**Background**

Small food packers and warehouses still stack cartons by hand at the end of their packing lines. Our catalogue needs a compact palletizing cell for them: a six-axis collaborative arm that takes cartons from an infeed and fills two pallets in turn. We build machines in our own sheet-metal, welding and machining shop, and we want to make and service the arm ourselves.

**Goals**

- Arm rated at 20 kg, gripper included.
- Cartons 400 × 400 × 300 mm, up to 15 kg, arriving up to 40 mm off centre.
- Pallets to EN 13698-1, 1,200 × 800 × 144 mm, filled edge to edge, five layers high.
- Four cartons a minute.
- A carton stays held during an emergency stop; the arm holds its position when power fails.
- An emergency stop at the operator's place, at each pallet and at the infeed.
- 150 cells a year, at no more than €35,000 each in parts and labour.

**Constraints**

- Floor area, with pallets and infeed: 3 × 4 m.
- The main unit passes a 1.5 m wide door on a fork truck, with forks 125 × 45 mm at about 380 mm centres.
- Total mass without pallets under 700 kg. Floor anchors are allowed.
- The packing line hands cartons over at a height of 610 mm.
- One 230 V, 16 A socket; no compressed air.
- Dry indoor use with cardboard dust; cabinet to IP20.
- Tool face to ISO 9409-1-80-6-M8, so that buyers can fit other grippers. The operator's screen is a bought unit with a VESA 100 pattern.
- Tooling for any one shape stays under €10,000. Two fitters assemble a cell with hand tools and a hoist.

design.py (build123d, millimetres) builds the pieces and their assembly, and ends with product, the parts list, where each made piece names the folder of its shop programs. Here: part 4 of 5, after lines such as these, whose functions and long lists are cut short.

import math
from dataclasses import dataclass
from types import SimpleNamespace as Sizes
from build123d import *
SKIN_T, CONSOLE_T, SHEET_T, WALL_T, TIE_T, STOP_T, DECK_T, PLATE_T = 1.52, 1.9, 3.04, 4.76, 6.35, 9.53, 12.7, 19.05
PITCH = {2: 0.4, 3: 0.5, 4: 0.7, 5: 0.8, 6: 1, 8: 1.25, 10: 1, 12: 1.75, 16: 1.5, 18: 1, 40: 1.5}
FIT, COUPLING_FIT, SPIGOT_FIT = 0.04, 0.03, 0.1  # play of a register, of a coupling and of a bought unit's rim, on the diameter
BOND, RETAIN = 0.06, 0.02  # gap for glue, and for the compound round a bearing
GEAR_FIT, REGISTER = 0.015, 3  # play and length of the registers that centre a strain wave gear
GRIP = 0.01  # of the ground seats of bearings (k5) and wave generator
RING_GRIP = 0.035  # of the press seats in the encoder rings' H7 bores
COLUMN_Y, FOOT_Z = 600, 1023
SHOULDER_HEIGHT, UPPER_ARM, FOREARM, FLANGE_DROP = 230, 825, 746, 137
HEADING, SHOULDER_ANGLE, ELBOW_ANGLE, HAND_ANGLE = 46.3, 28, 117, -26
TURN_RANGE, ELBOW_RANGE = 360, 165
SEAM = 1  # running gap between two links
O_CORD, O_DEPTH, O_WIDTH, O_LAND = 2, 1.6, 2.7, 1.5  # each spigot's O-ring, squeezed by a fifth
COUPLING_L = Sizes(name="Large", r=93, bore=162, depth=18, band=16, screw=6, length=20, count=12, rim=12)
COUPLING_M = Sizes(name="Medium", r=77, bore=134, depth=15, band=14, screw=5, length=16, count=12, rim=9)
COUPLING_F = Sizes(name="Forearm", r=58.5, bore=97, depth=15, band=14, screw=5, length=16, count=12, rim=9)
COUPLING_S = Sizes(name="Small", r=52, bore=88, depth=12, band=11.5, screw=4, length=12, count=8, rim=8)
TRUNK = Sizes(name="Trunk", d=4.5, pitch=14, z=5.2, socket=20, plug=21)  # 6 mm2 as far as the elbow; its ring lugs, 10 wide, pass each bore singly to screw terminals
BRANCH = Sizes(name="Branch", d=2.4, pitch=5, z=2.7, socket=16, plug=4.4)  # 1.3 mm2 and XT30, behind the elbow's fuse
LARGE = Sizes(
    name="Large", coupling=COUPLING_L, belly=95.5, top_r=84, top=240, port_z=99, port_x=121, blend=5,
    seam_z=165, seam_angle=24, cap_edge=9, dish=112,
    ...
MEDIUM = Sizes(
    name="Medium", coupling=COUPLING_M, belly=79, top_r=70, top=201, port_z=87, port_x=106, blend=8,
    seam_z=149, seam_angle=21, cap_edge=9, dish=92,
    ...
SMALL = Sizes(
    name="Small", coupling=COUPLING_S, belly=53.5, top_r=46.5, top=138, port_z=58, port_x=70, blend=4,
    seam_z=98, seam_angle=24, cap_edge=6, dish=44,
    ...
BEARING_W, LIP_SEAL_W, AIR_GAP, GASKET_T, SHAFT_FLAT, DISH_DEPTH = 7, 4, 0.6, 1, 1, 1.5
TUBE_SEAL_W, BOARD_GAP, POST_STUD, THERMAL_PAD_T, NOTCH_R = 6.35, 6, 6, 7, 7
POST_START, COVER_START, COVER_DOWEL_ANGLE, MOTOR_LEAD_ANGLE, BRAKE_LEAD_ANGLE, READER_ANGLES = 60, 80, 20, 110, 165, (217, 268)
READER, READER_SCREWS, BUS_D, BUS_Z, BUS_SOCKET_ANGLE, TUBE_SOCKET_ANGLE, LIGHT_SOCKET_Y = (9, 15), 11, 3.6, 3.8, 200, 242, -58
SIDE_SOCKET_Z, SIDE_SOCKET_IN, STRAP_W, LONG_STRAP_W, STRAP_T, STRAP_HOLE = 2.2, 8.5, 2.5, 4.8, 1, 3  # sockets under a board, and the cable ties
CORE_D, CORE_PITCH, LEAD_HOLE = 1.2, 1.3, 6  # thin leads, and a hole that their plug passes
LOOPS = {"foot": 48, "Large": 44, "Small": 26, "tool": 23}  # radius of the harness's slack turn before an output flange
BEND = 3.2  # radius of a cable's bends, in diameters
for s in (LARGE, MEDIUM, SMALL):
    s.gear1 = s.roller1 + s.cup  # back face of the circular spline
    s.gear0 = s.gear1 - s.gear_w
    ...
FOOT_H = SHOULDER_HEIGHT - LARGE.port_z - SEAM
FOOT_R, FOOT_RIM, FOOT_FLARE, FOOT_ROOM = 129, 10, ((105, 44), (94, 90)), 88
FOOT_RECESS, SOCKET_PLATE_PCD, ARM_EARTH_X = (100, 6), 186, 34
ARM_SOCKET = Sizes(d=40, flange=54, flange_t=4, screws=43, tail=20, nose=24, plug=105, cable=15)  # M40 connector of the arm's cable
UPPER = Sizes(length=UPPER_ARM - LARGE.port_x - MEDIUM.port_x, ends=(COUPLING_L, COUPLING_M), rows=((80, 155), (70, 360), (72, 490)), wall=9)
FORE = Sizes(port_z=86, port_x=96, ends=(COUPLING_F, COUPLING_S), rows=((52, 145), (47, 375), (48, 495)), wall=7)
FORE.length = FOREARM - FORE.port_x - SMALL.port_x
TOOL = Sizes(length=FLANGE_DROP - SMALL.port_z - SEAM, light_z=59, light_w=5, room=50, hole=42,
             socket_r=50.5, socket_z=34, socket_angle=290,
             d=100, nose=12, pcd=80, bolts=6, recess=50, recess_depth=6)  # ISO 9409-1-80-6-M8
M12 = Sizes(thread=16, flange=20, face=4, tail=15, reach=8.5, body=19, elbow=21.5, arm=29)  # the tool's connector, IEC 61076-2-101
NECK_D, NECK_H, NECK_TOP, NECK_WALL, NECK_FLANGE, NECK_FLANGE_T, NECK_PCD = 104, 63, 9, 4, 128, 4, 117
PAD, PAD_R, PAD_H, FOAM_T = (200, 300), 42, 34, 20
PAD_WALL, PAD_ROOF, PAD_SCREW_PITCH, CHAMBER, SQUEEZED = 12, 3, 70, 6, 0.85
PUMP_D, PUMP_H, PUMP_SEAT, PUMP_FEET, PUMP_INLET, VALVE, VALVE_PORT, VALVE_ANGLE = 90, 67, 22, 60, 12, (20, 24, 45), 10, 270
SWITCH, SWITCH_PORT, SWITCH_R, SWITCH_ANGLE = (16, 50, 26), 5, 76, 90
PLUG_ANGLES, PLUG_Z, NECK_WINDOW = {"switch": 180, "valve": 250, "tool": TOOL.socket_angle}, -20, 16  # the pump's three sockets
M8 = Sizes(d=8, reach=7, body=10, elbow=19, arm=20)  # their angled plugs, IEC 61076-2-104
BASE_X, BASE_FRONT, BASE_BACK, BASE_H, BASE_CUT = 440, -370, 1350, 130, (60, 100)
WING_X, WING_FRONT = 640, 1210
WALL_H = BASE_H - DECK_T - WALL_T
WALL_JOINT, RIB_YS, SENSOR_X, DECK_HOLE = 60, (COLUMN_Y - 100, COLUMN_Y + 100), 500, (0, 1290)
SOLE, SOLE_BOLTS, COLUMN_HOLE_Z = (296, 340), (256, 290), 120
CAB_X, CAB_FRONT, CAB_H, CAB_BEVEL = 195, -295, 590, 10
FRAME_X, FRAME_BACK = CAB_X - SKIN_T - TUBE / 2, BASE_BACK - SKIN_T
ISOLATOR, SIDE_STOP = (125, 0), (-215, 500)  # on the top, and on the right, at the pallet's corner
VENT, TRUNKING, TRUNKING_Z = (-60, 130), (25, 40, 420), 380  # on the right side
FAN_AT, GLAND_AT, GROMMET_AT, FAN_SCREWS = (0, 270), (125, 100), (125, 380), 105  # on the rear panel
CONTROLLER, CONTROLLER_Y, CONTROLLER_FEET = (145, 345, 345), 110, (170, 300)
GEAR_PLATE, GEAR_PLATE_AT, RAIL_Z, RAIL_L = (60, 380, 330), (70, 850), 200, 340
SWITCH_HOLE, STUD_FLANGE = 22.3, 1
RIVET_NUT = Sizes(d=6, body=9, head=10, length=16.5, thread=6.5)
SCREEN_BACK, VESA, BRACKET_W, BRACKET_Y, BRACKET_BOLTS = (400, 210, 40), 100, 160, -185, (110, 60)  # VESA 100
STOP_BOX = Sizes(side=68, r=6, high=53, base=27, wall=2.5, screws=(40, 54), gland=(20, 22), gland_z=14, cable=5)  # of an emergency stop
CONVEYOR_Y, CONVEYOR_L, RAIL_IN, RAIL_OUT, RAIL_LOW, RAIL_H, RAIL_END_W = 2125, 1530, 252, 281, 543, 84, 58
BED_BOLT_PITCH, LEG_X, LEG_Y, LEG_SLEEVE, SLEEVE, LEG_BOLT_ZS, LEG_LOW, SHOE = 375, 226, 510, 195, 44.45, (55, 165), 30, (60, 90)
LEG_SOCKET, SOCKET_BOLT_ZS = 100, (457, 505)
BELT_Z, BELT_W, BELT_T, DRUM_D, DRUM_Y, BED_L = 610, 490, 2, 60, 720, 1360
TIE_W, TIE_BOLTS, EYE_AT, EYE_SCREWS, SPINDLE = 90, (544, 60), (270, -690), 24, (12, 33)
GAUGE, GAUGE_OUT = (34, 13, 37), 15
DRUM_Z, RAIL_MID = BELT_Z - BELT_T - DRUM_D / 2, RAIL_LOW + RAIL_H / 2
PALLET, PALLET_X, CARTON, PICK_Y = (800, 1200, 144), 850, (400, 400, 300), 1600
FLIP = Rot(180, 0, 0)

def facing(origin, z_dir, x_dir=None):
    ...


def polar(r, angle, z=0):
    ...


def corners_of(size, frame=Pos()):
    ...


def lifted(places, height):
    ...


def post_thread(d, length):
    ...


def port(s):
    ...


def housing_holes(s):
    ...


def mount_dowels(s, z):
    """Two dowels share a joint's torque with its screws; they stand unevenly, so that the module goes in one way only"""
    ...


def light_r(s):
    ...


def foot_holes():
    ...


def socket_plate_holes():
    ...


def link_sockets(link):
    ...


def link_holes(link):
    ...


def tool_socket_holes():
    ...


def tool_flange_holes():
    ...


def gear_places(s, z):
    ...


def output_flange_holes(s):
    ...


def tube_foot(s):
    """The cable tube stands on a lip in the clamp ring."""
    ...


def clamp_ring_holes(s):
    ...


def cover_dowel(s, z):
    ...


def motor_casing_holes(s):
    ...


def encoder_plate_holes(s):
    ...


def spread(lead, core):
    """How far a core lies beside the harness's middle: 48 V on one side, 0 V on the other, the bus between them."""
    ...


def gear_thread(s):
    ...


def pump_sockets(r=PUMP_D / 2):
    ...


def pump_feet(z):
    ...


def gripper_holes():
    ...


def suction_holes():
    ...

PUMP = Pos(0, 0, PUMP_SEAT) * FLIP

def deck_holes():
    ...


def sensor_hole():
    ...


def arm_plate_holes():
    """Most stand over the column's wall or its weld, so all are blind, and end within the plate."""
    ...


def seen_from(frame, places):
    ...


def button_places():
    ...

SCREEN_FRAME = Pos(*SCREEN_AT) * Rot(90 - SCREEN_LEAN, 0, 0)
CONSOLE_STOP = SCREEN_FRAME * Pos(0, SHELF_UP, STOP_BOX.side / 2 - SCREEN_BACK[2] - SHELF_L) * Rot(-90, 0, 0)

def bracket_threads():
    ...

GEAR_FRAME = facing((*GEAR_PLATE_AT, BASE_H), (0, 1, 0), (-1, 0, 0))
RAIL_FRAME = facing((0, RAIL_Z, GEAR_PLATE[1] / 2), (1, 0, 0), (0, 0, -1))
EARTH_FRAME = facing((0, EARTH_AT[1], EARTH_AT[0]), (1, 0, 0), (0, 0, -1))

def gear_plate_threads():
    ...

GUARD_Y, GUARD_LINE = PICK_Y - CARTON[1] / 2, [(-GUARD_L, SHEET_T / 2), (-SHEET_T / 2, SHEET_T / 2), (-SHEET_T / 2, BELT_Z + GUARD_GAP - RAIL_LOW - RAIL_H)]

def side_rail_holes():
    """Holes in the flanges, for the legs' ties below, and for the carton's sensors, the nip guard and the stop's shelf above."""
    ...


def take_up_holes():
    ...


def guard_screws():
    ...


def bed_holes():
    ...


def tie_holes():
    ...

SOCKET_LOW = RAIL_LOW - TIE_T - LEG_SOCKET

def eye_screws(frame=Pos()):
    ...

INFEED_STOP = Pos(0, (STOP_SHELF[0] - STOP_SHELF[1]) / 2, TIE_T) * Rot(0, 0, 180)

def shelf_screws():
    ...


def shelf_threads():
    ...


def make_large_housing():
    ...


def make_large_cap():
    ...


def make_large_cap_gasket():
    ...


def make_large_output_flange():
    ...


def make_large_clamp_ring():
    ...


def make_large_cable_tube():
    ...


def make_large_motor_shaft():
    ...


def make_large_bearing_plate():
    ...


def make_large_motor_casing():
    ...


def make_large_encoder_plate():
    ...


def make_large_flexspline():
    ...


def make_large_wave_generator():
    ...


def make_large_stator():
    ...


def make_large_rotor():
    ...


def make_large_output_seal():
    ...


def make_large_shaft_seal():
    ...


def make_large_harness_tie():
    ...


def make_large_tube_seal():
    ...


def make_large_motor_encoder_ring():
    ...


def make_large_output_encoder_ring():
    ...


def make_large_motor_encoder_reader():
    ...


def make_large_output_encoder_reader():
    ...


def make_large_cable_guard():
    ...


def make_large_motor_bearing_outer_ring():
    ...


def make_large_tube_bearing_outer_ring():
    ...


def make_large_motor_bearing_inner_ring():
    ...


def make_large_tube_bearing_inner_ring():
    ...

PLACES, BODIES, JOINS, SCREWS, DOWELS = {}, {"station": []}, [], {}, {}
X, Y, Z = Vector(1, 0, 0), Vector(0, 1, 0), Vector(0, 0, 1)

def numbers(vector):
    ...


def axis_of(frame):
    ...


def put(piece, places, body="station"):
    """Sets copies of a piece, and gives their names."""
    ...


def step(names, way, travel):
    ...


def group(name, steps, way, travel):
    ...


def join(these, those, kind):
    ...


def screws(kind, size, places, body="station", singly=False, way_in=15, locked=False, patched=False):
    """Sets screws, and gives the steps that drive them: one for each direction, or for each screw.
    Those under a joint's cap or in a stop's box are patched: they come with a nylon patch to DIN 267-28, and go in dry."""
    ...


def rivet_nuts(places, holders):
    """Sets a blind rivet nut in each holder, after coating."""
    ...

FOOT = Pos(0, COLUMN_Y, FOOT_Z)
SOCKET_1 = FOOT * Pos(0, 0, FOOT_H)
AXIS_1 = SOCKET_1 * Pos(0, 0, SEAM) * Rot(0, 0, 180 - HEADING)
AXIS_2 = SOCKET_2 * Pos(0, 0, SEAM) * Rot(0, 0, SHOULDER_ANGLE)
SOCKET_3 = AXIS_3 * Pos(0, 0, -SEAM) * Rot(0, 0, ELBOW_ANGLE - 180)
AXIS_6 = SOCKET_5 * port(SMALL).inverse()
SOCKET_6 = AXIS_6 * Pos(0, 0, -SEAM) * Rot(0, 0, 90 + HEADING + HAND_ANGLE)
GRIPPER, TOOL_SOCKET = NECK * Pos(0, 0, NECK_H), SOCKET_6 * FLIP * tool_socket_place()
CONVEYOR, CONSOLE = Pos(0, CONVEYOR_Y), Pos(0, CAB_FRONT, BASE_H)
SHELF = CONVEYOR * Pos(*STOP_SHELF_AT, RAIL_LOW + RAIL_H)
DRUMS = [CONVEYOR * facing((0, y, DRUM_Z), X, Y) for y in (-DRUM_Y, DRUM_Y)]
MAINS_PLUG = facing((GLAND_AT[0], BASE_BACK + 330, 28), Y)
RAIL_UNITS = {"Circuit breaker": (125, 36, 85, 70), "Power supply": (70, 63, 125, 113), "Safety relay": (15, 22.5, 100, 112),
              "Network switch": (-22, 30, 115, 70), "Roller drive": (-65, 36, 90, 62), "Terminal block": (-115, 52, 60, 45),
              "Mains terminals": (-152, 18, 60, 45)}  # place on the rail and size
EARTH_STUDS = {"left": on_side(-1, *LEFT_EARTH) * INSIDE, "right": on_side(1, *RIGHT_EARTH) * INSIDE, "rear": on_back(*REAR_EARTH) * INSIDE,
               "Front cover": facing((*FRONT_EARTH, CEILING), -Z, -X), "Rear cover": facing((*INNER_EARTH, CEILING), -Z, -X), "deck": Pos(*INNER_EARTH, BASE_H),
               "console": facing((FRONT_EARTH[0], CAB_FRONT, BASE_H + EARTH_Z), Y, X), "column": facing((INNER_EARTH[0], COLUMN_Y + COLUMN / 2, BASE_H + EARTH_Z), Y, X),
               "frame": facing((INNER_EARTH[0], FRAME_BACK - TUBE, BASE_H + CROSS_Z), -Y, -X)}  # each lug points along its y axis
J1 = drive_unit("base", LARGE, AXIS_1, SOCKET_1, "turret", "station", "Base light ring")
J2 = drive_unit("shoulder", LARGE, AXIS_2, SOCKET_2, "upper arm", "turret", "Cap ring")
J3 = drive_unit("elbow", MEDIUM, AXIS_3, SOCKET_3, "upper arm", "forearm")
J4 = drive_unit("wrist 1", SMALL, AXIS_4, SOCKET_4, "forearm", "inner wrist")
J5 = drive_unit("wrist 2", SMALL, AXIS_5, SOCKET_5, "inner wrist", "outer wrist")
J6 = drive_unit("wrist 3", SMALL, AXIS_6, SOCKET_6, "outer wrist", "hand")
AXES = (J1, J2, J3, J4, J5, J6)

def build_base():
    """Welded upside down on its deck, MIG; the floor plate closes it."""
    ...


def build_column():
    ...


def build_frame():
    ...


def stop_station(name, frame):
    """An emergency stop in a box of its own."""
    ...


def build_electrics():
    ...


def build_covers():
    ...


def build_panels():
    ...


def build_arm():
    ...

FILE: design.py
def build_conveyor():
    bed_frame = CONVEYOR * facing((0, 0, RAIL_MID), -Y, X)
    bed = put("Slider bed", bed_frame)
    steps = [{"put": bed}, *rivet_nuts([bed_frame * place for place in bed_holes().places], bed * 6),
             step(put("Drum motor", DRUMS[0]) + put("Drive drum", DRUMS[0], "drive drum"), -Y, 80),
             step(put("Idler axle", DRUMS[1]) + put("Idler drum", DRUMS[1], "idler drum"), Y, 80), step(put("Belt", CONVEYOR * Pos(0, 0, DRUM_Z)), X, 600)]
    for side, hand in ((-1, "left"), (1, "right")):
        frame = CONVEYOR * facing((side * RAIL_IN, 0, RAIL_MID), Y * -side, X * side)
        rail, ends = put("Conveyor rail", frame), put("Rail end", [frame * Pos(0, 0, z) for z in (-CONVEYOR_L / 2 - SHEET_T, CONVEYOR_L / 2)])
        join(ends, rail, "weld")
        on_web = lambda y, z: CONVEYOR * facing((side * (RAIL_IN + SHEET_T), y, z), X * side)
        blocks = [CONVEYOR * facing((side * (RAIL_IN + SHEET_T), end * DRUM_Y, DRUM_Z), X * side, Y * end) for end in (-1, 1)]
        steps += [*group(f"{hand} rail", [{"put": rail}, step(ends, X * side, 40)], X * side, 50),
                  *screws("Button", (6, 20), [on_web(i * BED_BOLT_PITCH, RAIL_MID) for i in (-1, 0, 1)]),
                  step(put("Take-up block", blocks), X * side, 40), *screws("Button", (6, 30), [block * facing((CONVEYOR_L / 2 + SHEET_T - DRUM_Y, 0, DECK_T / 2), X) for block in blocks]),
                  step(put("Lock nut M12", lifted(blocks, DECK_T)), X * side, 30)]
    for y, end in ((-LEG_Y, "front"), (LEG_Y, "rear")):
        tie = put("Leg tie", CONVEYOR * Pos(0, y, RAIL_LOW - TIE_T))
        legs = put("Conveyor leg", [CONVEYOR * Pos(side * LEG_X, y, LEG_LOW) for side in (-1, 1)])
        sockets = put("Leg socket", [CONVEYOR * Pos(side * LEG_X, y, SOCKET_LOW) for side in (-1, 1)])
        join(sockets, tie, "weld")
        stand = [{"put": tie}, step(sockets, -Z, 30), step(legs, -Z, LEG_SOCKET + 10)]
        for side, hand in ((-1, "left"), (1, "right")):
            shoe, sleeve = put("Leg shoe", CONVEYOR * Pos(side * LEG_X, y)), put("Leg sleeve", CONVEYOR * Pos(side * LEG_X, y, WALL_T))
            join(sleeve, shoe, "weld")
            bolts = [CONVEYOR * facing((side * (LEG_X + SLEEVE / 2), y, z), X * side) for z in LEG_BOLT_ZS + SOCKET_BOLT_ZS]
            stand += [*group(f"{end} {hand} shoe", [{"put": shoe}, step(sleeve, Z, 20)], -Z, LEG_SLEEVE), *screws("Button", (8, 55), bolts),
                      step(put("Lock nut M8", [p * Pos(0, 0, -SLEEVE) * FLIP for p in bolts]), X * -side, 25)]
        steps += [*group(f"{end} stand", stand, -Z, 50), *screws("Button", (6, 12), corners_of(TIE_BOLTS, CONVEYOR * Pos(0, y, RAIL_LOW + SHEET_T)), singly=True)]
    eye, gauge, guard = CONVEYOR * Pos(*EYE_AT, RAIL_LOW + RAIL_H), Pos(EYE_AT[0], PICK_Y, RAIL_LOW + RAIL_H), facing((0, GUARD_Y, RAIL_LOW + RAIL_H), X, Y)
    steps += [step(put("Nip guard", guard), Z, 30), *screws("Button", (5, 10), [guard * place for place in guard_screws()], locked=True),
              step(put("Carton sensor", eye) + put("Carton gauge", gauge), Z, 30), *screws("Cap", (3, 12), eye_screws(eye) + eye_screws(gauge)),
              step(put("Stop shelf", SHELF), Z, 30), *screws("Button", (5, 10), [SHELF * place for place in shelf_screws()], locked=True), *stop_station("infeed stop", SHELF * INFEED_STOP)]
    return group("conveyor", steps, Y, 200)


def build_load():
    pallets = put("Pallet", [Pos(side * PALLET_X, PALLET[1] / 2) for side in (-1, 1)])
    steps, under = [step(pallets, -Y, 1700)], {}
    for layer, column, row in [(k, i, j) for k in range(2) for i in range(2) for j in range(3)] + [(2, 0, 0)]:
        carton = put("Carton", Pos(PALLET_X + (column - 0.5) * CARTON[0], (row + 0.5) * CARTON[1], PALLET[2] + layer * CARTON[2]))
        join(carton, under.get((column, row), pallets[1:]), "rests")
        under[column, row] = carton
        steps.append(step(carton, Z, 100))
    waiting = put("Carton", Pos(0, PICK_Y, BELT_Z))
    join(waiting, ["Belt-1"], "rests")
    return steps + [step(waiting, Z, 100)]


# The harness is fed through and plugged in as each joint goes on, and coating follows each weldment; neither is a step here
ORDER = [*build_base(), *build_column(), *build_frame(), *build_electrics(), *build_arm(), *build_covers(), *build_panels(), *build_conveyor(), *build_load()]


# ================================================================ Cables
def run(body, frame, corners, d):
    """Points and directions along straight runs with round bends."""
    points = [(frame * Pos(*corner)).position for corner in corners]
    ways = [(b - a).normalized() for a, b in zip(points, points[1:])]
    out = [(points[0], ways[0])]
    for point, a, b in zip(points[1:], ways, ways[1:]):
        lead = BEND * d * math.tan(math.radians(a.get_angle(b)) / 2)
        out += [(point - a * lead, a), (point + b * lead, b)]
    out.append((points[-1], ways[-1]))
    return [(body, point, way) for k, (point, way) in enumerate(out) if k == 0 or (point - out[k - 1][0]).length > 0.2]


def backward(points):
    return [(body, point, -way) for body, point, way in points[::-1]]


def cable(d, finish, *runs):
    """The plugs at the boards are left out: a lead ends at its socket or terminal"""
    return {"d": d, "finish": finish, "through": [[body, numbers(point), numbers(way)] for points in runs for body, point, way in points]}


def twin(body, frame, corners, across):
    """The red and the black core of a small load, side by side."""
    return [cable(CORE_D, finish, run(body, frame * Pos(Vector(across) * side * CORE_PITCH / 2), corners, CORE_D + CORE_PITCH / 2))
            for side, finish in ((1, "red plastic"), (-1, "black plastic"))]


def up_tube(j, core):
    """Loose from a joint's output flange through its cable tube, to the ties and sockets on its board."""
    s, lead, y, d = j.s, j.s.tube_lead, spread(j.s.tube_lead, core), j.s.tube_lead.d if core else BUS_D
    angle, mouth, high = (TUBE_SOCKET_ANGLE, s.tube_socket, lead.z) if core else (BUS_SOCKET_ANGLE, s.tube_bus, BUS_Z)
    z, board = s.board0 + s.board_t + high, j.frame * Rot(0, 0, angle)
    lay = j.out.x_axis.direction.get_signed_angle(board.y_axis.direction, axis_of(j.out))
    tube = [(j.output, (j.out * polar(y, lay * k / 3, at)).position, axis_of(j.out)) for k, at in enumerate((s.roller0, s.gear1, s.stack1))]
    return [*tube, *run(j.case, board, [(0, y, z - 4 * d), (0, y, z), (s.strap_r + STRAP_W, y, z), (mouth, core * lead.pitch / 2, z)], d)]


def slack_turn(body, socket, c, r, offset, start):
    """A loose turn about a joint's axis, before its output flange. It winds up and unwinds with the joint, and feeds the length that the twist takes."""
    a, deep = r + offset, -c.depth - r / 3
    _, y, z = start[-1]
    corners = [(a, y, z), (a, a, z), (-a, a, deep), (-a, -a, deep), (offset, -a, deep), (offset, 0, deep), (offset, 0, 0)]
    return run(body, socket, [*start, *corners], (r / 2 - abs(offset)) / BEND)


def to_skirt(j, core):
    """From the sockets at the board's flat down to the tie on the encoder plate's skirt."""
    s, lead, y, d = j.s, j.s.port_lead, spread(j.s.port_lead, core), j.s.port_lead.d if core else BUS_D
    mouth, side = (s.port_socket, core * lead.pitch / 2) if core else s.port_bus
    z, edge, x = s.board0 + s.board_t + (lead.z if core else BUS_Z), s.board_flat + 2.3 * lead.d, s.skirt_r + max(lead.d, BUS_D) / 2
    past_board = [(edge, side, z - 4.8 * d)] if x < s.board_flat else []
    return run(j.case, j.frame, [(mouth, side, z), (edge, side, z), *past_board, (x, y, s.tie_z + 6), (x, y, s.tie_z)], d)


def out_of_port(j, core, turns=False):
    """On from the tie and out of the side port: straight into a link, or with a slack turn into the next joint."""
    s, tied, socket = j.s, to_skirt(j, core), j.frame * port(j.s)
    start = tuple((socket.inverse() * Pos(tied[-1][1])).position)
    if turns:
        return tied + slack_turn(j.case, socket, s.coupling, LOOPS[s.name], start[1], [start])[1:]
    return tied + run(j.case, socket, [start, (0, *start[1:]), (0, start[1], -s.coupling.depth)], s.port_lead.d if core else BUS_D)[1:]


def harness(core, finish):
    """One core of the arm's harness, from the socket in the foot from board to board. The bus goes on to the tool socket.
    All cores are single, fine-stranded and without a sheath; the bus's four are drawn as one"""
    d = lambda lead: lead.d if core else BUS_D
    y, tail = spread(TRUNK, core), FOOT_RECESS[1] + ARM_SOCKET.tail - FOOT_H
    foot = slack_turn("station", SOCKET_1, COUPLING_L, LOOPS["foot"], y, [(0, -y, tail), (0, -y, tail + LOOPS["foot"] / 2)])
    y = spread(BRANCH, -core)
    elbow = run(J3.output, SOCKET_3 * FLIP, [(y, 0, 20), (y, 0, FORE.port_z - y), (FORE.port_x + 20, 0, FORE.port_z - y)], 4 * BRANCH.d)
    tool = slack_turn(J6.output, SOCKET_6 * Rot(0, 0, -TOOL.socket_angle), COUPLING_S, LOOPS["tool"], 0, [(TOOL.socket_r - M12.tail, 0, -TOOL.socket_z)])
    return [cable(d(TRUNK), finish, foot, up_tube(J1, core)),
            cable(d(TRUNK), finish, out_of_port(J1, -core, True), up_tube(J2, core)),
            cable(d(TRUNK), finish, out_of_port(J2, -core), backward(out_of_port(J3, -core))),
            cable(d(BRANCH), finish, backward(up_tube(J3, -core)), elbow, backward(out_of_port(J4, core))),
            cable(d(BRANCH), finish, backward(up_tube(J4, -core)), backward(out_of_port(J5, core, True))),
            cable(d(BRANCH), finish, backward(up_tube(J5, -core)), backward(out_of_port(J6, core, True))),
            *[cable(BUS_D, finish, backward(up_tube(J6, core)), backward(tool))] * (core == 0)]


def joint_leads(j):
    """Motor, brake and both read heads plug into the underside of the board, the small leads from the side, near its edge."""
    s, phases = j.s, []
    for k, colour in zip((-1, 0, 1), ("orange", "yellow", "blue")):
        x, y, _ = polar(0.58 * s.phase_d, 120 * k).position  # the three phases lie in a bundle in the casing's hole
        corners = [(x, y, s.stack1 + s.coil), (x, y, s.cover0 + 2), (0, k * s.phase_pitch, s.plate0 - 3), (0, k * s.phase_pitch, s.board0)]
        phases.append(cable(s.phase_d, f"{colour} plastic", run(j.case, j.frame * polar(s.lead_r, MOTOR_LEAD_ANGLE), corners, s.phase_d)))
    outward = lambda z: [(s.reader_r, 0, z), *[(r, 0, s.board0 - SIDE_SOCKET_Z) for r in (s.reader_r, s.board_d / 2 - SIDE_SOCKET_IN)]]
    return [*phases, *twin(j.case, j.frame * Rot(0, 0, BRAKE_LEAD_ANGLE), outward(s.back1 + s.brake_t), Y),
            *[cable(2, "grey plastic", run(j.case, j.frame * Rot(0, 0, angle), outward(s.plate0), 2)) for angle in READER_ANGLES]]


def light_leads():
    """A lead of 250, looped under the cap, lets this come right off before the plug is pulled."""
    s, y, z = LARGE, -light_r(LARGE), LARGE.cap0 - 4
    loop = [(0, LIGHT_SOCKET_Y, z), (0, 40, z), (-16, 40, z), (-16, y, z), (0, y, z)]
    return twin(J1.case, AXIS_1, [(0, LIGHT_SOCKET_Y, s.board0 + s.board_t), *loop, (0, y, s.top)], (1, 1, 1))


def gripper_leads():
    """The switch, the valve and the tool cable plug into the pump's controller; the wrist's light hangs on the tool socket."""
    lead = lambda d, *places: cable(d, "black rubber", run("hand", GRIPPER, [tuple(place.position) for place in places], d))
    plug = lambda name, z, r=PUMP_D / 2 + M8.elbow: polar(r, PLUG_ANGLES[name], z)
    switch, tip, over, drop = polar(SWITCH_R, SWITCH_ANGLE, PLUG_Z), PLUG_Z - M8.arm, -VALVE[2] - 13, TOOL.socket_z + M12.arm - TOOL.length - NECK_H
    tail = [tuple(polar(radius, TOOL.socket_angle, TOOL.socket_z + 4).position) for radius in (12, TOOL.socket_r - M12.tail)]
    return [lead(3.5, *[switch * Pos(0, out) for out in (SWITCH[1] / 2, PUMP_D / 2 + M8.elbow)], plug("switch", PLUG_Z) * Pos(0, -M8.arm)),
            lead(3.5, *[polar(SWITCH_R, VALVE_ANGLE, z) for z in (-VALVE[2], over)], plug("valve", over), plug("valve", tip)),
            lead(4.2, *[plug("tool", z, TOOL.socket_r + M12.elbow) for z in (drop, drop + 8)], plug("tool", tip - 8), plug("tool", tip)),
            *twin("hand", SOCKET_6 * FLIP, [(2 - COUPLING_S.r, 0, TOOL.light_z), (-8, 0, TOOL.light_z), *tail], (1, 1, 0))]


def arm_cable():
    """One sheath holds the 48 V pair, earth, bus and tool supply. Inside the foot the earth core goes to its screw."""
    z, top = BASE_H + PLATE_T + COLUMN_HOLE_Z, FOOT_RECESS[1]
    riser = [(0, CONTROLLER_Y + CONTROLLER[1] / 2, z), (0, COLUMN_Y, z), (0, COLUMN_Y, FOOT_Z + top - SHEET_T - ARM_SOCKET.plug)]
    earth = [(12, 0, top + ARM_SOCKET.tail), (12, 0, top + 45), (ARM_EARTH_X, 45, top + 45), (ARM_EARTH_X, 45, top + 3), (ARM_EARTH_X, 19, top + 3)]
    return [cable(ARM_SOCKET.cable, "black rubber", run("station", Pos(), riser, 2 * ARM_SOCKET.cable)), cable(3.5, "green plastic", run("station", FOOT, earth, 3.5))]


def station_cables():
    wire = lambda d, finish, *corners: cable(d, finish, run("station", Pos(), corners, d))
    back, front, deck = CONTROLLER_Y + CONTROLLER[1] / 2, CONTROLLER_Y - CONTROLLER[1] / 2, BASE_H

    def terminal(unit, level, along=0, out=25):
        """A rail unit's terminal, and the point straight above or below it at this level."""
        at, _, high, _ = RAIL_UNITS[unit]
        x, y, z = (GEAR_FRAME * RAIL_FRAME * Pos(at + along, math.copysign(high / 2, level - RAIL_Z), out)).position
        return [(x, y, z), (x, y, deck + level)]

    def lane(unit, level, x, along=0, out=25):
        start = terminal(unit, level, along, out)
        return [*start, (x, *start[1][1:])]

    def to_controller(unit, level, x, along=0, out=25):
        z = deck + level
        return [*lane(unit, level, -125, along, out), (-125, back + 60, z), (x, back + 60, z), (x, back, z)]

    def link(a, b, level, along=(0, 0), out=25):
        return [*terminal(a, level, along[0], out), *terminal(b, level, along[1], out)[::-1]]

    black, grey, yellow = "black rubber", "grey plastic", "yellow plastic"
    (gx, gz), mains_x, switch, (sy, sz) = GLAND_AT, ISOLATOR[0] + 16, deck + CAB_H - 49, SIDE_STOP
    plug, (ex, ez), (hx, hy), duct = MAINS_PLUG.position, GROMMET_AT, DECK_HOLE, BASE_H - DECK_T - 9
    screen = [tuple((SCREEN_FRAME * Pos(0, 0, -SCREEN_BACK[2] - out)).position) for out in (0, 32)]
    near, far = [[tuple((box * Pos(0, out, STOP_BOX.gland_z)).position) for out in (85, 19)] for box in (CONSOLE_STOP, SHELF * INFEED_STOP)]
    eye, inlet = CONVEYOR_Y + EYE_AT[1], terminal("Mains terminals", gz)
    left, right, *others = [[tuple((stud * Pos(0, along, STUD_FLANGE + 3)).position) for along in (60, 19)] for stud in EARTH_STUDS.values()]
    cables = [
        wire(10, black, tuple(plug), (gx, plug.Y - 100, plug.Z), (gx, BASE_BACK + 90, deck + gz), (gx, BASE_BACK - 45, deck + gz), (inlet[1][0], inlet[1][1] + 58, deck + gz), *inlet[::-1]),
        *[wire(8, black, *lane(unit, TRUNKING_Z + k, mains_x), (mains_x, ISOLATOR[1] + k, deck + TRUNKING_Z + k), (mains_x, ISOLATOR[1] + k, switch))
          for unit, k in (("Mains terminals", -9), ("Circuit breaker", 9))],
        wire(8, black, *to_controller("Circuit breaker", 100, -45, 8)),
        wire(3.5, "green plastic", *to_controller("Mains terminals", 140, -60, -6, 36)),
        wire(6, black, *link("Circuit breaker", "Power supply", 105, (-8, 0))),
        wire(4, grey, *link("Power supply", "Safety relay", 285, (-20, 0), 90)),
        wire(4, grey, *link("Power supply", "Network switch", 300, (-8, 0), 60)),
        wire(4, grey, *link("Power supply", "Terminal block", 115, (-20, 20), 38)),
        wire(5, grey, *link("Terminal block", "Safety relay", 295, (18, 5), 38)),
        wire(5, grey, *link("Safety relay", "Roller drive", 275, (-5, -5), 50)),
        wire(5, yellow, *to_controller("Safety relay", 80, -20, 0, 70)),
        wire(5, grey, *to_controller("Roller drive", 52, 30, 0, 45)),
        wire(5, "green plastic", *to_controller("Network switch", 65, 5, 0, 55)),
        wire(8, grey, *to_controller("Terminal block", 320, -45, 2)),
        wire(5, yellow, *lane("Safety relay", sz, 115, 6), (115, sy + 5, deck + sz), (CAB_X - 47, sy + 5, deck + sz)),
        wire(5, yellow, *lane("Safety relay", sz + 10, 125), (125, BRACKET_Y, deck + sz + 10), *[(8, BRACKET_Y, deck + z) for z in (sz + 10, CAB_H + 24)], (0, near[0][1], deck + CAB_H + 24), *near),
        wire(5, yellow, *lane("Safety relay", ez - 5, ex, -6), (ex, far[0][1], deck + ez - 5), (*far[0][:2], deck + ez - 5), *far),
        *[wire(1.5, finish, *lane("Terminal block", FAN_AT[1] + 55 + k, -38, k - 10), (-38, FRAME_BACK - 25, deck + FAN_AT[1] + 55 + k)) for k, finish in ((1, "red plastic"), (-1, black))],
        wire(3.5, "green plastic", *terminal("Mains terminals", 150, 0, 10), *[tuple((GEAR_FRAME * EARTH_FRAME * Pos(0, up, 3)).position) for up in (40, 19)]),
        wire(3.5, "green plastic", *terminal("Mains terminals", left[0][2] - deck, 0, 42), *left),
        wire(3.5, "green plastic", *lane("Mains terminals", right[0][2] - deck, 135, 0, 10), (135, *right[0][1:]), *right),
        *[wire(3.5, "green plastic", *lane("Mains terminals", before[2] - deck, before[0], 0, 42), before, lug) for before, lug in others],
        wire(6, black, (0, front, deck + 300), (0, BRACKET_Y, deck + 300), (0, BRACKET_Y, deck + CAB_H + 30), *screen[::-1]),
        wire(5, black, *lane("Roller drive", ez, ex - 4, 6), (ex - 4, CONVEYOR_Y - DRUM_Y, deck + ez), (RAIL_OUT + 24, CONVEYOR_Y - DRUM_Y, deck + ez),
             (RAIL_OUT + 24, CONVEYOR_Y - DRUM_Y, DRUM_Z), (RAIL_IN + SPINDLE[1], CONVEYOR_Y - DRUM_Y, DRUM_Z)),
        wire(4, black, *lane("Terminal block", ez, ex + 4, -20), (ex + 4, eye, deck + ez), (RAIL_OUT + 20, eye, deck + ez),
             (RAIL_OUT + 20, eye, RAIL_LOW + RAIL_H + 14), (EYE_AT[0] + 9, eye, RAIL_LOW + RAIL_H + 14)),
        wire(4, black, *lane("Terminal block", ez + 5, ex, -14), *[(x, PICK_Y - 40, deck + ez + 5) for x in (ex, RAIL_OUT + 40)],
             *[(x, PICK_Y, RAIL_LOW + RAIL_H + 14) for x in (RAIL_OUT + 40, EYE_AT[0] + GAUGE_OUT + GAUGE[0] / 2)])]
    for side, place in zip((-1, 1), button_places()):
        tail = [tuple((CONSOLE * place * Pos(0, 0, -out)).position) for out in (30, 130)]
        low, end = WALL_T + WALL_H / 2, terminal("Terminal block", 40, 6 * side, 25 - 6 * side)
        cables += [wire(4, grey, *tail, (side * 50, tail[1][1], deck + 270), (side * 50, front, deck + 270)),
                   wire(4, black, (side * SENSOR_X, WING_FRONT + 45, low), (side * SENSOR_X, hy, low), (side * 450, hy, low), (side * 360, hy, duct), (hx + side * 6, hy, duct),
                        (hx + side * 6, hy, deck + 40), *end[::-1])]
    return cables


# ================================================================ Bill of pieces
CASTING, BAR, STEEL, SHEET = "aluminium A356", "aluminium 6061-T6", "mild steel S235", "steel DC01"
ARM_GREY, LIGHT_GREY, DARK, WHITE, COLUMN_GREY, RAIL_GREY = "#838287 paint", "#b4b1b5 paint", "#3a3d48 paint", "#d6d4d8 paint", "#615e63 paint", "#86737c paint"


def made(material, finish, *names, threads=()):
    entry = {"material": material, "finish": finish, **({"threads": tapped(*threads)} if threads else {})}
    return {name: {"folder": name.lower().replace(" ", "_").replace("-", "_"), **entry} for name in names}


def bought(name, material, finish, grams, threads=None):
    return {"bought": name, "material": material, "finish": finish, "grams": grams, **({"threads": threads} if threads else {})}


def thread(place, d, length, male=False, pitch=None):
    return {"male": male, "d": d, "pitch": pitch or PITCH[d], "from": numbers(place.position), "to": numbers((place * Pos(0, 0, -length)).position)}


def tapped(*patterns):
    return [thread(place, holes.d, holes.thread) for holes in patterns if holes.thread for place in holes.places]


def joint_pieces(s, paint, cap_colour, gear_torque, motor_torque, watts, brake_torque, static_kn, grams):
    gear = f"strain wave reducer, high-torque cup component set {s.gear} with hollow wave generator, {s.ratio} to 1, {gear_torque} N m"
    motor = f"frameless torque motor {s.motor_d} x {s.stack}, bore {s.rotor_bore}, {motor_torque} N m, 48 V {watts} W"
    rollers = f"flanged crossed roller bearing {s.boss_bore} x {s.mouth} x {s.roller1 - s.roller0:g}, static {static_kn} kN"  # the gear's maker supplies it with the set, drilled to order
    stopper = f"hollow spring-applied brake {brake_torque} N m, 24 V, bore {s.hub}, {s.brake_d} x {s.brake_t}"
    fast = f"inductive encoder ring and reader {s.ring_d}, bore {s.ring_seat}, 16384 steps"  # the brake's field doesn't disturb it
    slow = f"inductive encoder ring and reader {s.ring_d}, bore {s.tail[0]}, absolute 20 bit, multi-turn"
    ball = lambda *size: "thin section bearing {} x {} x {}, radial, sealed".format(*size)
    head = lambda z: [thread(Pos(0, side * READER_SCREWS / 2), 2, min(s.plate0 - z, 5)) for side in (-1, 1)]
    pieces = {
        "circular spline": bought(gear, "cast iron", "grey steel", grams["gear"][0]),
        "flexspline": bought(gear, "alloy steel", "bright steel", grams["gear"][1]),
        "wave generator": bought(gear, "bearing steel", "bright steel", grams["gear"][2]),
        "output bearing outer ring": bought(rollers, "bearing steel", "ground steel", grams["rollers"][0], [thread(p, s.gear_screw[0], gear_thread(s)) for p in gear_places(s, s.roller1)]),
        "output bearing inner ring": bought(rollers, "bearing steel", "ground steel", grams["rollers"][1]),
        "stator": bought(motor, "laminated silicon steel", "steel", grams["motor"][0]),
        "windings": bought(motor, "copper, potted", "copper", grams["motor"][1]),
        "rotor": bought(motor, "steel ring with neodymium magnets", "nickel", grams["motor"][2]),
        "brake": bought(stopper, STEEL, "zinc steel", grams["brake"][0]),
        "brake disc": bought(stopper, "steel hub with a lined disc", "blackened steel", grams["brake"][1]),
        "motor bearing outer ring": bought(ball(s.journal, s.bearing_d, BEARING_W), "bearing steel", "ground steel", grams["balls"][0]),
        "motor bearing inner ring": bought(ball(s.journal, s.bearing_d, BEARING_W), "bearing steel", "ground steel", grams["balls"][1]),
        "tube bearing outer ring": {"bought": f"BEARING {TAIL_BEARINGS[s.tail[0]]}"},
        "tube bearing inner ring": {"bought": f"BEARING {TAIL_BEARINGS[s.tail[0]]}"},
        "motor encoder ring": bought(fast, "stainless steel 430", "blackened steel", grams["rings"][0]),
        "motor encoder reader": bought(fast, "potted aluminium case", "black plastic", 3, head(s.ring0)),
        "output encoder ring": bought(slow, "stainless steel 430", "blackened steel", grams["rings"][1]),
        "output encoder reader": bought(slow, "potted aluminium case", "black plastic", 2, head(s.ring1)),
        "output seal": bought(f"shaft seal {s.seal_d} x {s.mouth} x {s.seal_w}, NBR", "rubber NBR", "black rubber", grams["seal"]),
        "shaft seal": bought(f"shaft seal {s.journal} x {s.journal + 7} x {LIP_SEAL_W}, NBR", "rubber NBR", "black rubber", 3),
        "tube seal": bought(f"shaft seal {s.tube_d} x {s.tube_seal} x {TUBE_SEAL_W}, NBR", "rubber NBR", "black rubber", round(s.tube_seal / 5)),
        "circlip": bought(f"shaft circlip DIN 471 {s.hub} x {s.clip.t}, groove {s.clip.groove} x {s.clip.width}", "spring steel", "blackened steel", grams["clip"]),
        "thermal pad": bought(f"thermal gap pad {s.pad[0]} x {s.pad[2] - s.pad[1]:g} x {THERMAL_PAD_T}, soft, 6 W/mK", "silicone", "grey rubber", round(0.021 * s.pad[0] * (s.pad[2] - s.pad[1]))),
        "harness tie": {**bought(f"cable tie {LONG_STRAP_W} x {50 * math.ceil(s.skirt_r / 7)}, nylon, 220 N", "PA6", "white plastic", round(s.skirt_r / 28, 1)), "flexible": True},
        "cable guard": bought(f"slit rubber cable bush for a bore of {s.tube_bore}", "rubber NBR", "black rubber", 1)}
    own = lambda material, finish, name, *threads: made(material, finish, f"{s.name} {name}", threads=threads)
    return {**{f"{s.name} {name}": entry for name, entry in pieces.items()},
            **own(CASTING, paint, "housing", housing_holes(s)), **own("PC-ABS", cap_colour, "cap"), **own("foam", "#77767a foam", "cap gasket"),
            **own("aluminium 7075-T6", "aluminium", "output flange", *output_flange_holes(s)), **own(BAR, "aluminium", "gear spacer"),
            **own("steel C45", "blackened steel", "clamp ring", clamp_ring_holes(s)), **own("stainless steel 304", "stainless steel", "cable tube"),
            **own("alloy steel 42CrMo4", "bright steel", "motor shaft"), **own(BAR, "aluminium", "bearing plate"),
            **own(BAR, "aluminium", "motor casing", *motor_casing_holes(s)), **own(BAR, "aluminium", "encoder plate", *encoder_plate_holes(s)), **own("FR4", "green", "drive board"),
            **{f"Post M{s.post}x{length}": bought(f"hexagon standoff M{s.post} x {length}, male and female, nylon patch", "steel", "zinc steel", round(0.018 * s.post ** 2 * (length + 2), 1),
                                                  [thread(Pos(), s.post, POST_STUD, male=True), thread(Pos(0, 0, length), s.post, post_thread(s.post, length))]) for length in (BOARD_GAP, s.top_post)}}


TAIL_BEARINGS = {15: 6802, 17: 6803, 25: 6805}
STANDARDS = {"Cap": "ISO4762", "Button": "ISO7380", "Sunk": "ISO10642"}
BUTTON, STOP = "ring-lit push button for a 22 mm hole, 28 mm bezel, 24 V 5 A", "mushroom emergency stop for a 22 mm hole, two NC channels, 240 V 3 A"
MAIN_SWITCH, GLAND = "rotary isolator switch 230 V 20 A, 2-pole, 22 mm centre fixing", "nylon cable gland M20 with locknut, for a 10 mm cord"
DRUM_MOTOR, IDLER = "crowned drum motor 60 x 500, 24 V 80 W brushless with planetary gearbox and Hall encoder, 6 N m", "crowned conveyor idler roller 60 x 500 on ball bearings"
AIR_FILTER, ENCLOSURE = "air filter mat 140 x 130 x 6 on a magnet frame", "empty enclosure 68 x 68 x 53 with a 22 mm hole in its screwed lid, and a cable gland"
AXLE_THREADS = [thread(end * Pos(0, 0, RAIL_IN + SPINDLE[1]), *SPINDLE, male=True) for end in (Pos(), FLIP)]
PIECES = {
    **joint_pieces(LARGE, ARM_GREY, "#b9b7ba plastic", 523, 8.2, 2750, 8, 76, dict(gear=(1150, 460, 690), rollers=(1950, 1400), motor=(1097, 370, 683), brake=(880, 110), balls=(22, 11), rings=(33, 48), seal=45, clip=5.6)),
    **joint_pieces(MEDIUM, ARM_GREY, "#b9b7ba plastic", 178, 2.7, 1130, 4, 41, dict(gear=(450, 180, 260), rollers=(990, 630), motor=(329, 170, 213), brake=(480, 65), balls=(17, 9), rings=(25, 34), seal=22, clip=2.7)),
    **joint_pieces(SMALL, LIGHT_GREY, "#7d7a7e plastic", 87, 0.8, 250, 1.2, 21, dict(gear=(210, 84, 126), rollers=(350, 240), motor=(109, 70, 86), brake=(125, 25), balls=(14, 8), rings=(8, 11), seal=9, clip=1.6)),
    **made(CASTING, ARM_GREY, "Foot", threads=foot_holes()), **made("galvanised steel DX51D", "zinc steel", "Socket plate", threads=socket_plate_holes()), **made(CASTING, LIGHT_GREY, "Elbow"),
    **made(CASTING, ARM_GREY, "Upper arm", threads=link_holes(UPPER)), **made(CASTING, LIGHT_GREY, "Forearm", threads=link_holes(FORE)),
    **made("silicone", "#1f3fe0 rubber", "Large band", "Medium band", "Forearm band", "Small band"), **made("ABS", "#b9b7ba plastic", "Cap ring"),
    **made(BAR, "#8f8d8c aluminium", "Tool flange", threads=tool_flange_holes() + tool_socket_holes()), **made(BAR, "#8f8d8c aluminium", "Gripper neck"),
    **made(BAR, "black anodised", "Gripper body", threads=gripper_holes()), **made("aluminium 5052-H32", "black anodised", "Suction plate", threads=suction_holes()),
    **made("rubber NBR", "black rubber", "Gripper gasket"), **made("foam", "black foam", "Foam pad"),
    **made(STEEL, DARK, "Floor plate", "Front wall", "Rear wall", "Base rib", "Fork channel", "Pallet stop"),
    **made(STEEL, DARK, "Deck", threads=deck_holes()), **made(STEEL, DARK, "Wing wall", threads=[sensor_hole()]),
    **made(STEEL, COLUMN_GREY, "Column", "Column sole"), **made(STEEL, COLUMN_GREY, "Arm plate", threads=arm_plate_holes()),
    **made(STEEL, WHITE, "Frame sill", "Front post", "Frame tie", "Top angle", "Screen bridge", "Frame post", "Panel hook"),
    **made(SHEET, WHITE, "Front cover", "Rear cover", "Left panel", "Right panel", "Rear panel"), **made("acrylic", "black plastic", "Name strip"),
    **made(SHEET, DARK, "Console shell", "Console top"), **made(STEEL, DARK, "Console back"),
    **made(STEEL, DARK, "Screen bracket", threads=bracket_threads()), **made("galvanised steel DX51D", "zinc steel", "Mounting plate", threads=[gear_plate_threads()]),
    **made(STEEL, RAIL_GREY, "Conveyor rail", threads=side_rail_holes()), **made(STEEL, RAIL_GREY, "Leg tie", threads=[tie_holes()]),
    **made(STEEL, RAIL_GREY, "Rail end", "Conveyor leg", "Leg socket", "Leg sleeve", "Leg shoe", "Nip guard"), **made(STEEL, RAIL_GREY, "Take-up block", threads=take_up_holes()),
    **made("galvanised steel DX51D", "zinc steel", "Slider bed"), **made(STEEL, RAIL_GREY, "Stop shelf", threads=[shelf_threads()]),
    **{name: {"bought": f"{STANDARDS[kind]} M{d}x{length}"} for name, (kind, d, length) in SCREWS.items()},
    **{f"{s.name} washer": bought(f"hardened washer ISO 7092 M{s.boss_screw[0]}, {s.washer.bore} x {s.washer.d} x {s.washer.t}, 300 HV", "hardened steel", "blackened steel", grams)
       for s, grams in ((LARGE, 2.8), (MEDIUM, 1.5))},
    "Flange nut M5": bought("serrated flange nut M5, DIN 6923", "steel", "zinc steel", 1.8, [thread(FLIP, 5, 5)]),
    "Nut M4": {"bought": "ISO4032 M4"}, **{f"Lock nut M{d}": {"bought": f"ISO7040 M{d}"} for d in (8, 12)},
    **{f"{c.name} O-ring": {"bought": f"ORING {c.bore - 2 * O_CORD}x{O_CORD}"} for c in (COUPLING_L, COUPLING_M, COUPLING_F, COUPLING_S)},
    "Rivet nut": bought("blind rivet nut M6, reduced head, sheet 3-5.5, steel", "steel", "zinc steel", 4, [thread(Pos(0, 0, RIVET_NUT.thread - RIVET_NUT.length), RIVET_NUT.d, RIVET_NUT.thread)]),
    **{name: bought(f"weld stud M{d} x {length}, ISO 13918 PT, steel 4.8, copper plated", STEEL, "copper plated steel", grams, [thread(Pos(0, 0, length), d, length - STUD_FLANGE, male=True)])
       for name, d, length, grams in (("Earth stud", 4, 10, 0.9), ("Cover stud", 5, 12, 1.6))},
    "Mounting tape": bought("double-sided acrylic foam tape 50 x 0.8", "foam", "black foam", 12),
    **{name: {"bought": f"ISO2338 {d}x{length}"} for name, (d, length) in DOWELS.items()},
    "Base light ring": bought("LED light ring 151 mm, 12 V 1 W, opal", "PC", "#eaffdf plastic", 12),
    "Wrist light ring": bought("flexible LED light band 5 mm, self-adhesive, 24 V 0.5 W, opal", "silicone", "#eaffdf plastic", 5),
    "Vacuum pump": bought("two-stage brushless centrifugal vacuum pump 24 V 85 W, 400 l/min, 0.2 bar, with soft start, check valve, filter, bus controller and manifold seal", "aluminium", "black plastic", 750,
                          [thread(place * FLIP, 4, 8) for place in pump_feet(0)] + [thread(place, M8.d, M8.reach + 0.5, pitch=1) for place in seen_from(PUMP, pump_sockets())]),
    "Pump plug": bought("angled M8 plug moulded on its lead, keyed, 4 poles, 30 V 4 A", "PA6", "black plastic", 8, [thread(Pos(), M8.d, M8.reach, True, 1)]),
    "Flow valve": bought("vacuum flow check valve M5, shuts at 12 l/min", "brass", "nickel", 2, [thread(Pos(), 5, 6, male=True)]),
    "Tool socket": bought("screw-in M12 A socket with flying leads, 5 poles, positionable, 60 V 4 A, with thread lock", "brass", "nickel", 21,
                          [thread(Pos(), M12.thread, M12.tail, male=True), thread(Pos(0, 0, M12.face), 12, M12.reach + 0.5, pitch=1)]),
    "Tool plug": bought("angled M12 A plug moulded on its lead, 5 poles, 60 V 4 A", "PA6", "black plastic", 23, [thread(Pos(0, 0, M12.face), 12, M12.reach, True, 1)]),
    "End cover": bought(f"sealing end cover {TOOL.hole} x 7, NBR", "rubber NBR", "black rubber", 10),
    "Arm socket": bought("hybrid circular connector M40, flange mount with rear cable clamp, 2 x 70 A, earth and 4 x 7 A", "zinc", "nickel", 190, [thread(Pos(0, 0, ARM_SOCKET.nose), ARM_SOCKET.d, 16, male=True)]),
    "Arm plug": bought("hybrid circular cable plug M40, 2 x 70 A, earth and 4 x 7 A, with cable clamp", "zinc", "nickel", 420, [thread(Pos(0, 0, ARM_SOCKET.nose), ARM_SOCKET.d, 14)]),
    **{f"{name} cable tie": {**bought("cable tie 2.5 x 100, nylon, 80 N", "PA6", "white plastic", 0.3), "flexible": True} for name in (TRUNK.name, BRANCH.name, "Bus", "Large bus")},

    "Release valve": bought("solenoid vent valve 2/2, normally closed, 24 V 4 W, M10 x 1", "brass", "black plastic", 70, [thread(Pos(), VALVE_PORT, 6, male=True)]),
    "Vacuum switch": bought("vacuum switch 0 to -1 bar, 24 V, M5", "PBT", "black plastic", 30, [thread(Pos(), SWITCH_PORT, 6, male=True)]),
    "Pallet sensor": bought("diffuse photoelectric sensor M18 x 1, 24 V, adjustable from 2 to 100 mm", "brass", "nickel", 60, [thread(Pos(), 18, 45, male=True)]),
    "Carton sensor": bought("diffuse photoelectric sensor 24 V", "PBT", "black plastic", 20),
    "Carton gauge": bought("laser distance sensor 15 to 150 mm, 24 V, 4 to 20 mA, on its foot", "zinc", "black plastic", 70),
    "Touch screen": bought("panel computer with 21.5 inch touch screen, 24 V 40 W, VESA 100", "aluminium", "#0c0c0e plastic", 5200,
                           [thread(place, 4, 10) for place in corners_of((VESA, VESA), Pos(0, 0, -SCREEN_BACK[2]) * FLIP)]),
    "Controller": bought("robot controller 230 V 3000 W, 48 V drive supply and 24 V 4 A tool supply with fuses, safety contactors and braking shunt", "steel", "light grey paint", 15000),
    "Circuit breaker": bought("circuit breaker 230 V 16 A, 2-pole, with 30 mA residual current trip and rail clip", "PA6", "white plastic", 220),
    "Power supply": bought("power supply 230 V to 24 V 10 A, with rail clip", "aluminium", "aluminium", 1000),
    "Safety relay": bought("safety relay 24 V, two channels, two instant and two delayed force-guided contacts of 8 A, with rail clip", "PA6", "yellow plastic", 200),
    "Network switch": bought("Ethernet switch 24 V, five ports, with rail clip", "aluminium", "grey paint", 180),
    "Roller drive": bought("brushless driver 24 V 5 A, 8 A peak, with rail clip", "PA6", "black plastic", 120),
    "Terminal block": bought("terminal block for 24 V and signals, with fuses and rail clip", "PA6", "grey plastic", 110),
    "Mains terminals": bought("terminal block for live, neutral and twelve earth leads, 230 V 24 A, with rail clip", "PA6", "grey plastic", 45),
    "DIN rail": bought("top-hat rail EN 60715 TH 35 x 7.5, 340 long", "steel", "zinc steel", 110),
    "Earth lug": bought("earth ring terminal M4", "copper", "tin", 2),
    "Lit button": bought(BUTTON, "stainless steel 304", "#8fdcf5 plastic", 29, [thread(Pos(), 22, 16, True, 1)]),
    "Button cap": bought(BUTTON, "stainless steel 304", "stainless steel", 5),
    "Button nut": bought(BUTTON, "brass", "nickel", 5, [thread(FLIP, 22, 3, pitch=1)]),
    "Emergency stop": bought(STOP, "PA6", "red plastic", 28, [thread(Pos(), 22, 13, True, 1.5)]),
    "Stop nut": bought(STOP, "PA6", "grey plastic", 4, [thread(FLIP, 22, 6, pitch=1.5)]), "Stop contacts": bought(STOP, "PA6", "grey plastic", 28),
    "Stop box": bought(ENCLOSURE, "PC", "light grey plastic", 45), "Stop lid": bought(ENCLOSURE, "PC", "yellow plastic", 35),
    "Isolator knob": bought(MAIN_SWITCH, "PA6", "red plastic", 30, [thread(Pos(), 22, 13, True, 1.5)]),
    "Isolator nut": bought(MAIN_SWITCH, "PA6", "grey plastic", 4, [thread(FLIP, 22, 6, pitch=1.5)]), "Isolator contacts": bought(MAIN_SWITCH, "PA6", "black plastic", 70),
    "Mains gland": bought(GLAND, "PA6", "light grey plastic", 13, [thread(Pos(), 20, 9, True, 1.5)]),
    "Gland nut": bought(GLAND, "PA6", "light grey plastic", 2, [thread(FLIP, 20, 6, pitch=1.5)]),
    "Mains plug": bought("mains plug IEC 60309, 230 V 16 A, with earth", "PA6", "blue plastic", 130),
    "Grommet": bought("slit rubber grommet for a hole of 25 in a 1.5 sheet, closing round two cables of 5 and two of 4", "rubber", "black rubber", 4),
    "Lead grommet": bought("rubber grommet for a 6 mm hole", "rubber NBR", "black rubber", 0.1),
    "Cable bush": bought("rubber cable bush for a bore of 25, 11 long", "rubber NBR", "black rubber", 1),
    "Screen cable bush": bought("slit rubber bush for a hole of 25, 11 deep, closing round a cable of 6 and one of 5", "rubber NBR", "black rubber", 7),
    "Deck cable bush": bought("rubber cable bush for a bore of 40, 13 long", "rubber NBR", "black rubber", 2),
    "Fan": bought("axial fan 120 x 120 x 25, 24 V 4 W, 135 m3/h", "PBT-GF30", "black plastic", 170),
    "Filter mat": bought(AIR_FILTER, "foam", "grey foam", 5), "Filter magnet": bought(AIR_FILTER, "ferrite magnet", "black plastic", 28),
    "Trunking": bought("self-adhesive cable trunking 25 x 40, 420 long", "PVC", "grey plastic", 110),
    "Drum motor": bought(DRUM_MOTOR, "steel", "zinc steel", 2600, AXLE_THREADS), "Drive drum": bought(DRUM_MOTOR, "steel", "zinc steel", 1700),
    "Idler axle": bought(IDLER, "steel", "zinc steel", 1000, AXLE_THREADS), "Idler drum": bought(IDLER, "steel", "zinc steel", 1600),
    "Belt": bought("endless conveyor belt 490 x 3068 x 2", "rubber", "#6a6069 rubber", 3320),
    "Pallet": {**bought("Euro pallet 1200 x 800, EN 13698-1", "pine", "#c8935c paint", 25000), "prop": True},
    "Carton": {**bought("carton 400 x 400 x 300, filled", "card", "#c48d59 paint", 15000), "prop": True}}


def sized(d, z, size, **more):
    """A round face on a piece's axis that is held closer than the general tolerance."""
    return {"at": numbers((0, d / 2, z)), "size": size, **more}


def pinned(*places):
    return [{"at": numbers((place * Pos(0, 0, -2)).position), "size": "H7", "position": 0.03} for place in places]


def socket_fit(c, socket):
    return {"at": numbers((socket * Pos(0, c.bore / 2, 3 - c.depth)).position), "size": "H7"}


def spigot_fit(c, socket):
    return {"at": numbers((socket * Pos(0, (c.bore - COUPLING_FIT) / 2, 3 - c.depth)).position), "size": "h6"}


def drawing(face, *features):
    """Datum A is the face on which the piece seats, given by a diameter and its height; B is the first feature."""
    return {"general": "ISO 2768-fH", "datums": [[face[0] / 2, 0, face[1]], features[0]["at"]], "features": list(features)}


def joint_tolerances(s):
    """The registers and seats that keep gear, motor and encoders on one axis."""
    true, seat, ground = {"position": 0.03}, {"position": 0.03, "ra": 0.8}, {"position": 0.01, "ra": 0.4}
    pieces = {
        "housing": drawing((s.mount_pcd, s.seat), sized(s.mouth, s.seat / 2, "H7"), socket_fit(s.coupling, port(s)), *pinned(*mount_dowels(s, s.seat))),
        "output flange": drawing((s.roller_pitch - 8, s.roller0), sized(s.boss_bore - GEAR_FIT, s.roller0 + 1, "h6"), spigot_fit(s.coupling, Pos(0, 0, -SEAM))),
        "gear spacer": drawing((s.gear_pcd, s.roller1), sized(s.register, s.roller1 + 2, "H6"), {"at": [s.gear_pcd / 2, 0, s.gear0], "place": 0.02}),
        "clamp ring": drawing((s.boss_d - 2, s.roller1 + s.boss_t), sized(s.boss_bore - GEAR_FIT, s.roller1, "h7"), sized(s.tube_d + BOND, s.roller1 + s.boss_t, "H7", **true)),
        "bearing plate": drawing((s.gear_pcd, s.gear1), sized(s.register - GEAR_FIT, s.gear1 - 1, "h6"), sized(s.motor_d + BOND - GEAR_FIT, s.casing0 + 1, "h6", **true),
                                 sized(s.bearing_d + RETAIN, s.bearing0 + 3, "H6", **seat)),
        "motor casing": drawing((s.gear_pcd, s.casing0), sized(s.motor_d + BOND, s.stack0, "H6"), sized(s.bearing_d + RETAIN, s.back0 + 3, "H6", **seat),
                                sized(s.casing_d, s.back0, "h7", position=0.04), *pinned(cover_dowel(s, s.back1))),
        "encoder plate": drawing((s.post_pcd, s.cover0), sized(s.casing_d + FIT, s.back1 - 1, "H7"), sized(s.tail[1] + RETAIN, s.plate0 + 3, "H7", **seat), *pinned(cover_dowel(s, s.cover0) * FLIP)),
        "motor shaft": drawing((s.journal + 2, s.bearing0 + BEARING_W), *[sized(d + GRIP, z, "js5", **ground) for d, z in (
            (s.journal, s.bearing0), (s.journal, s.back0 + 3), (s.hub, s.groove1 + 2))], sized(s.ring_seat + RING_GRIP, s.ring0 + 1, "js5", **ground),
            sized(s.clip.groove, s.groove0 + 0.6, "h12")),
        "cable tube": drawing((s.tube_bore + 1, tube_foot(s)), sized(s.tube_d, s.roller1 + s.boss_t, "h8"), sized(s.tail[0] + GRIP, s.plate0 + 3, "js7", ra=0.8),
                              sized(s.tail[0] + RING_GRIP, s.ring1 + 1, "js7", ra=0.8))}
    return {f"{s.name} {name}": entry for name, entry in pieces.items()}


def arm_tolerances():
    """The couplings between the joints, which have 0.03 to 0.1 of play, and both ends of the arm."""
    end, links = TOOL.length, {"Upper arm": UPPER, "Forearm": FORE}
    return {**{name: entry for s in (LARGE, MEDIUM, SMALL) for name, entry in joint_tolerances(s).items()},
            **{name: drawing((link.ends[0].bore + 8, 0), *map(spigot_fit, link.ends, link_sockets(link))) for name, link in links.items()},
            "Foot": drawing((2 * FOOT_R - 10, 0), socket_fit(COUPLING_L, Pos(0, 0, FOOT_H))),
            "Elbow": drawing((COUPLING_M.bore + 8, 0), socket_fit(COUPLING_M, FLIP), socket_fit(COUPLING_F, port(FORE))),
            "Tool flange": drawing((TOOL.recess + 10, end), sized(TOOL.recess, end - 3, "H7"), sized(TOOL.d, end - 3, "h8"), socket_fit(COUPLING_S, FLIP), *pinned(polar(TOOL.pcd / 2, 0, end))),
            "Gripper neck": drawing((TOOL.recess + 10, 0), sized(TOOL.recess - FIT, -2, "h7"))}


def hinge(name, on, moves, frame, limits=None):
    return {"name": name, "type": "hinge", "on": on, "moves": moves, "at": numbers(frame.position), "axis": numbers(axis_of(frame)), **({"range": limits} if limits else {})}


def arm_joints():
    """Each axis, with its range counted from the pose, and the rotor that drives it."""
    poses = (-HEADING, SHOULDER_ANGLE, ELBOW_ANGLE, SHOULDER_ANGLE + ELBOW_ANGLE - 90, 90, HEADING + HAND_ANGLE - 90)
    for j, pose in zip(AXES, poses):
        limit, (on, moves) = ELBOW_RANGE if j is J3 else TURN_RANGE, (j.output, j.case) if j in (J1, J2) else (j.case, j.output)
        yield hinge(j.name, on, moves, j.frame * Pos(0, 0, (j.s.roller0 + j.s.roller1) / 2), [round(-limit - pose, 1), round(limit - pose, 1)])
        yield hinge(j.rotor_body, j.case, j.rotor_body, j.frame * Pos(0, 0, j.s.bearing0 + BEARING_W / 2))


def reach(x, y, z, seconds, turn=0, belt=0):
    offset = (AXIS_6.position - AXIS_1.position).dot(axis_of(AXIS_2))
    out = math.sqrt(x ** 2 + (y - COLUMN_Y) ** 2 - offset ** 2)
    heading = math.degrees(math.atan2(x, y - COLUMN_Y) + math.atan2(offset, out))
    out, up = out - SMALL.port_x - SEAM - SMALL.port_z, z + FLANGE_DROP + NECK_H + PAD_H + SQUEEZED + SHEET_T + FOAM_T - FOOT_Z - SHOULDER_HEIGHT
    bend = math.acos((out ** 2 + up ** 2 - UPPER_ARM ** 2 - FOREARM ** 2) / (2 * UPPER_ARM * FOREARM))
    shoulder = math.degrees(math.atan2(out, up) - math.atan2(FOREARM * math.sin(bend), UPPER_ARM + FOREARM * math.cos(bend))) - SHOULDER_ANGLE
    elbow = math.degrees(bend) - ELBOW_ANGLE
    move = {"base": HEADING - heading, "shoulder": shoulder, "elbow": elbow, "wrist 1": shoulder + elbow, "wrist 2": 0, "wrist 3": heading - HEADING - HAND_ANGLE + turn, "conveyor": belt}
    return {"move": {joint: round(value, 1) for joint, value in move.items()}, "seconds": seconds}


def show():
    pick, left, right = (0, PICK_Y), (-PALLET_X - CARTON[0] / 2, CARTON[1] / 2), (PALLET_X + CARTON[0] / 2, CARTON[1] / 2)
    top, clear = BELT_Z + CARTON[2] + 4, 1400
    home = dict.fromkeys([j.name for j in AXES], 0)
    return [reach(*pick, clear, 0.7, 0, 360), reach(*pick, top, 0.5, 0, 720), reach(*pick, clear, 0.5, 0, 720), reach(*right, clear, 1.1, -90, 1080),
            reach(*right, PALLET[2] + 3 * CARTON[2], 0.5, -90, 1260), reach(*right, clear, 0.5, -90, 1440), reach(*pick, clear, 1.1, 0, 1800), reach(*pick, top, 0.5, 0, 1800),
            reach(*pick, clear, 0.5, 0, 1800), reach(*left, clear - 300, 1.2, 90, 2160), reach(*left, PALLET[2] + CARTON[2], 0.7, 90, 2520),
            reach(*left, clear - 300, 0.7, 90, 2880), {"move": {**home, "elbow": -30, "wrist 2": -70}, "seconds": 1.5}, {"move": home, "seconds": 0.6}]


def copies(name, piece):
    return [place * piece for place in PLACES[name]]


if __name__ == "__main__":
    assembly = Compound(children=[
        *copies("Large flexspline", make_large_flexspline()),  # Large flexspline
        *copies("Large wave generator", make_large_wave_generator()),  # Large wave generator
        *copies("Large stator", make_large_stator()),  # Large stator
        *copies("Large rotor", make_large_rotor()),  # Large rotor
        *copies("Large clamp ring", make_large_clamp_ring()),  # Large clamp ring
        *copies("Large cable tube", make_large_cable_tube()),  # Large cable tube
        *copies("Large motor shaft", make_large_motor_shaft()),  # Large motor shaft
        *copies("Large bearing plate", make_large_bearing_plate()),  # Large bearing plate
        *copies("Large motor casing", make_large_motor_casing()),  # Large motor casing
        *copies("Large encoder plate", make_large_encoder_plate()),  # Large encoder plate
        *copies("Large motor bearing outer ring", make_large_motor_bearing_outer_ring()),  # Large motor bearing outer ring
        *copies("Large motor bearing inner ring", make_large_motor_bearing_inner_ring()),  # Large motor bearing inner ring
        *copies("Large tube bearing outer ring", make_large_tube_bearing_outer_ring()),  # Large tube bearing outer ring
        *copies("Large tube bearing inner ring", make_large_tube_bearing_inner_ring()),  # Large tube bearing inner ring
        *copies("Large shaft seal", make_large_shaft_seal()),  # Large shaft seal
        *copies("Large tube seal", make_large_tube_seal()),  # Large tube seal
        *copies("Large output seal", make_large_output_seal()),  # Large output seal
        *copies("Large motor encoder ring", make_large_motor_encoder_ring()),  # Large motor encoder ring
        *copies("Large output encoder ring", make_large_output_encoder_ring()),  # Large output encoder ring
        *copies("Large motor encoder reader", make_large_motor_encoder_reader()),  # Large motor encoder reader
        *copies("Large output encoder reader", make_large_output_encoder_reader()),  # Large output encoder reader
        *copies("Large housing", make_large_housing()),  # Large housing
        *copies("Large output flange", make_large_output_flange()),  # Large output flange
        *copies("Large cap gasket", make_large_cap_gasket()),  # Large cap gasket
        *copies("Large cap", make_large_cap()),  # Large cap
        *copies("Large cable guard", make_large_cable_guard()),  # Large cable guard
        *copies("Large harness tie", make_large_harness_tie()),  # Large harness tie
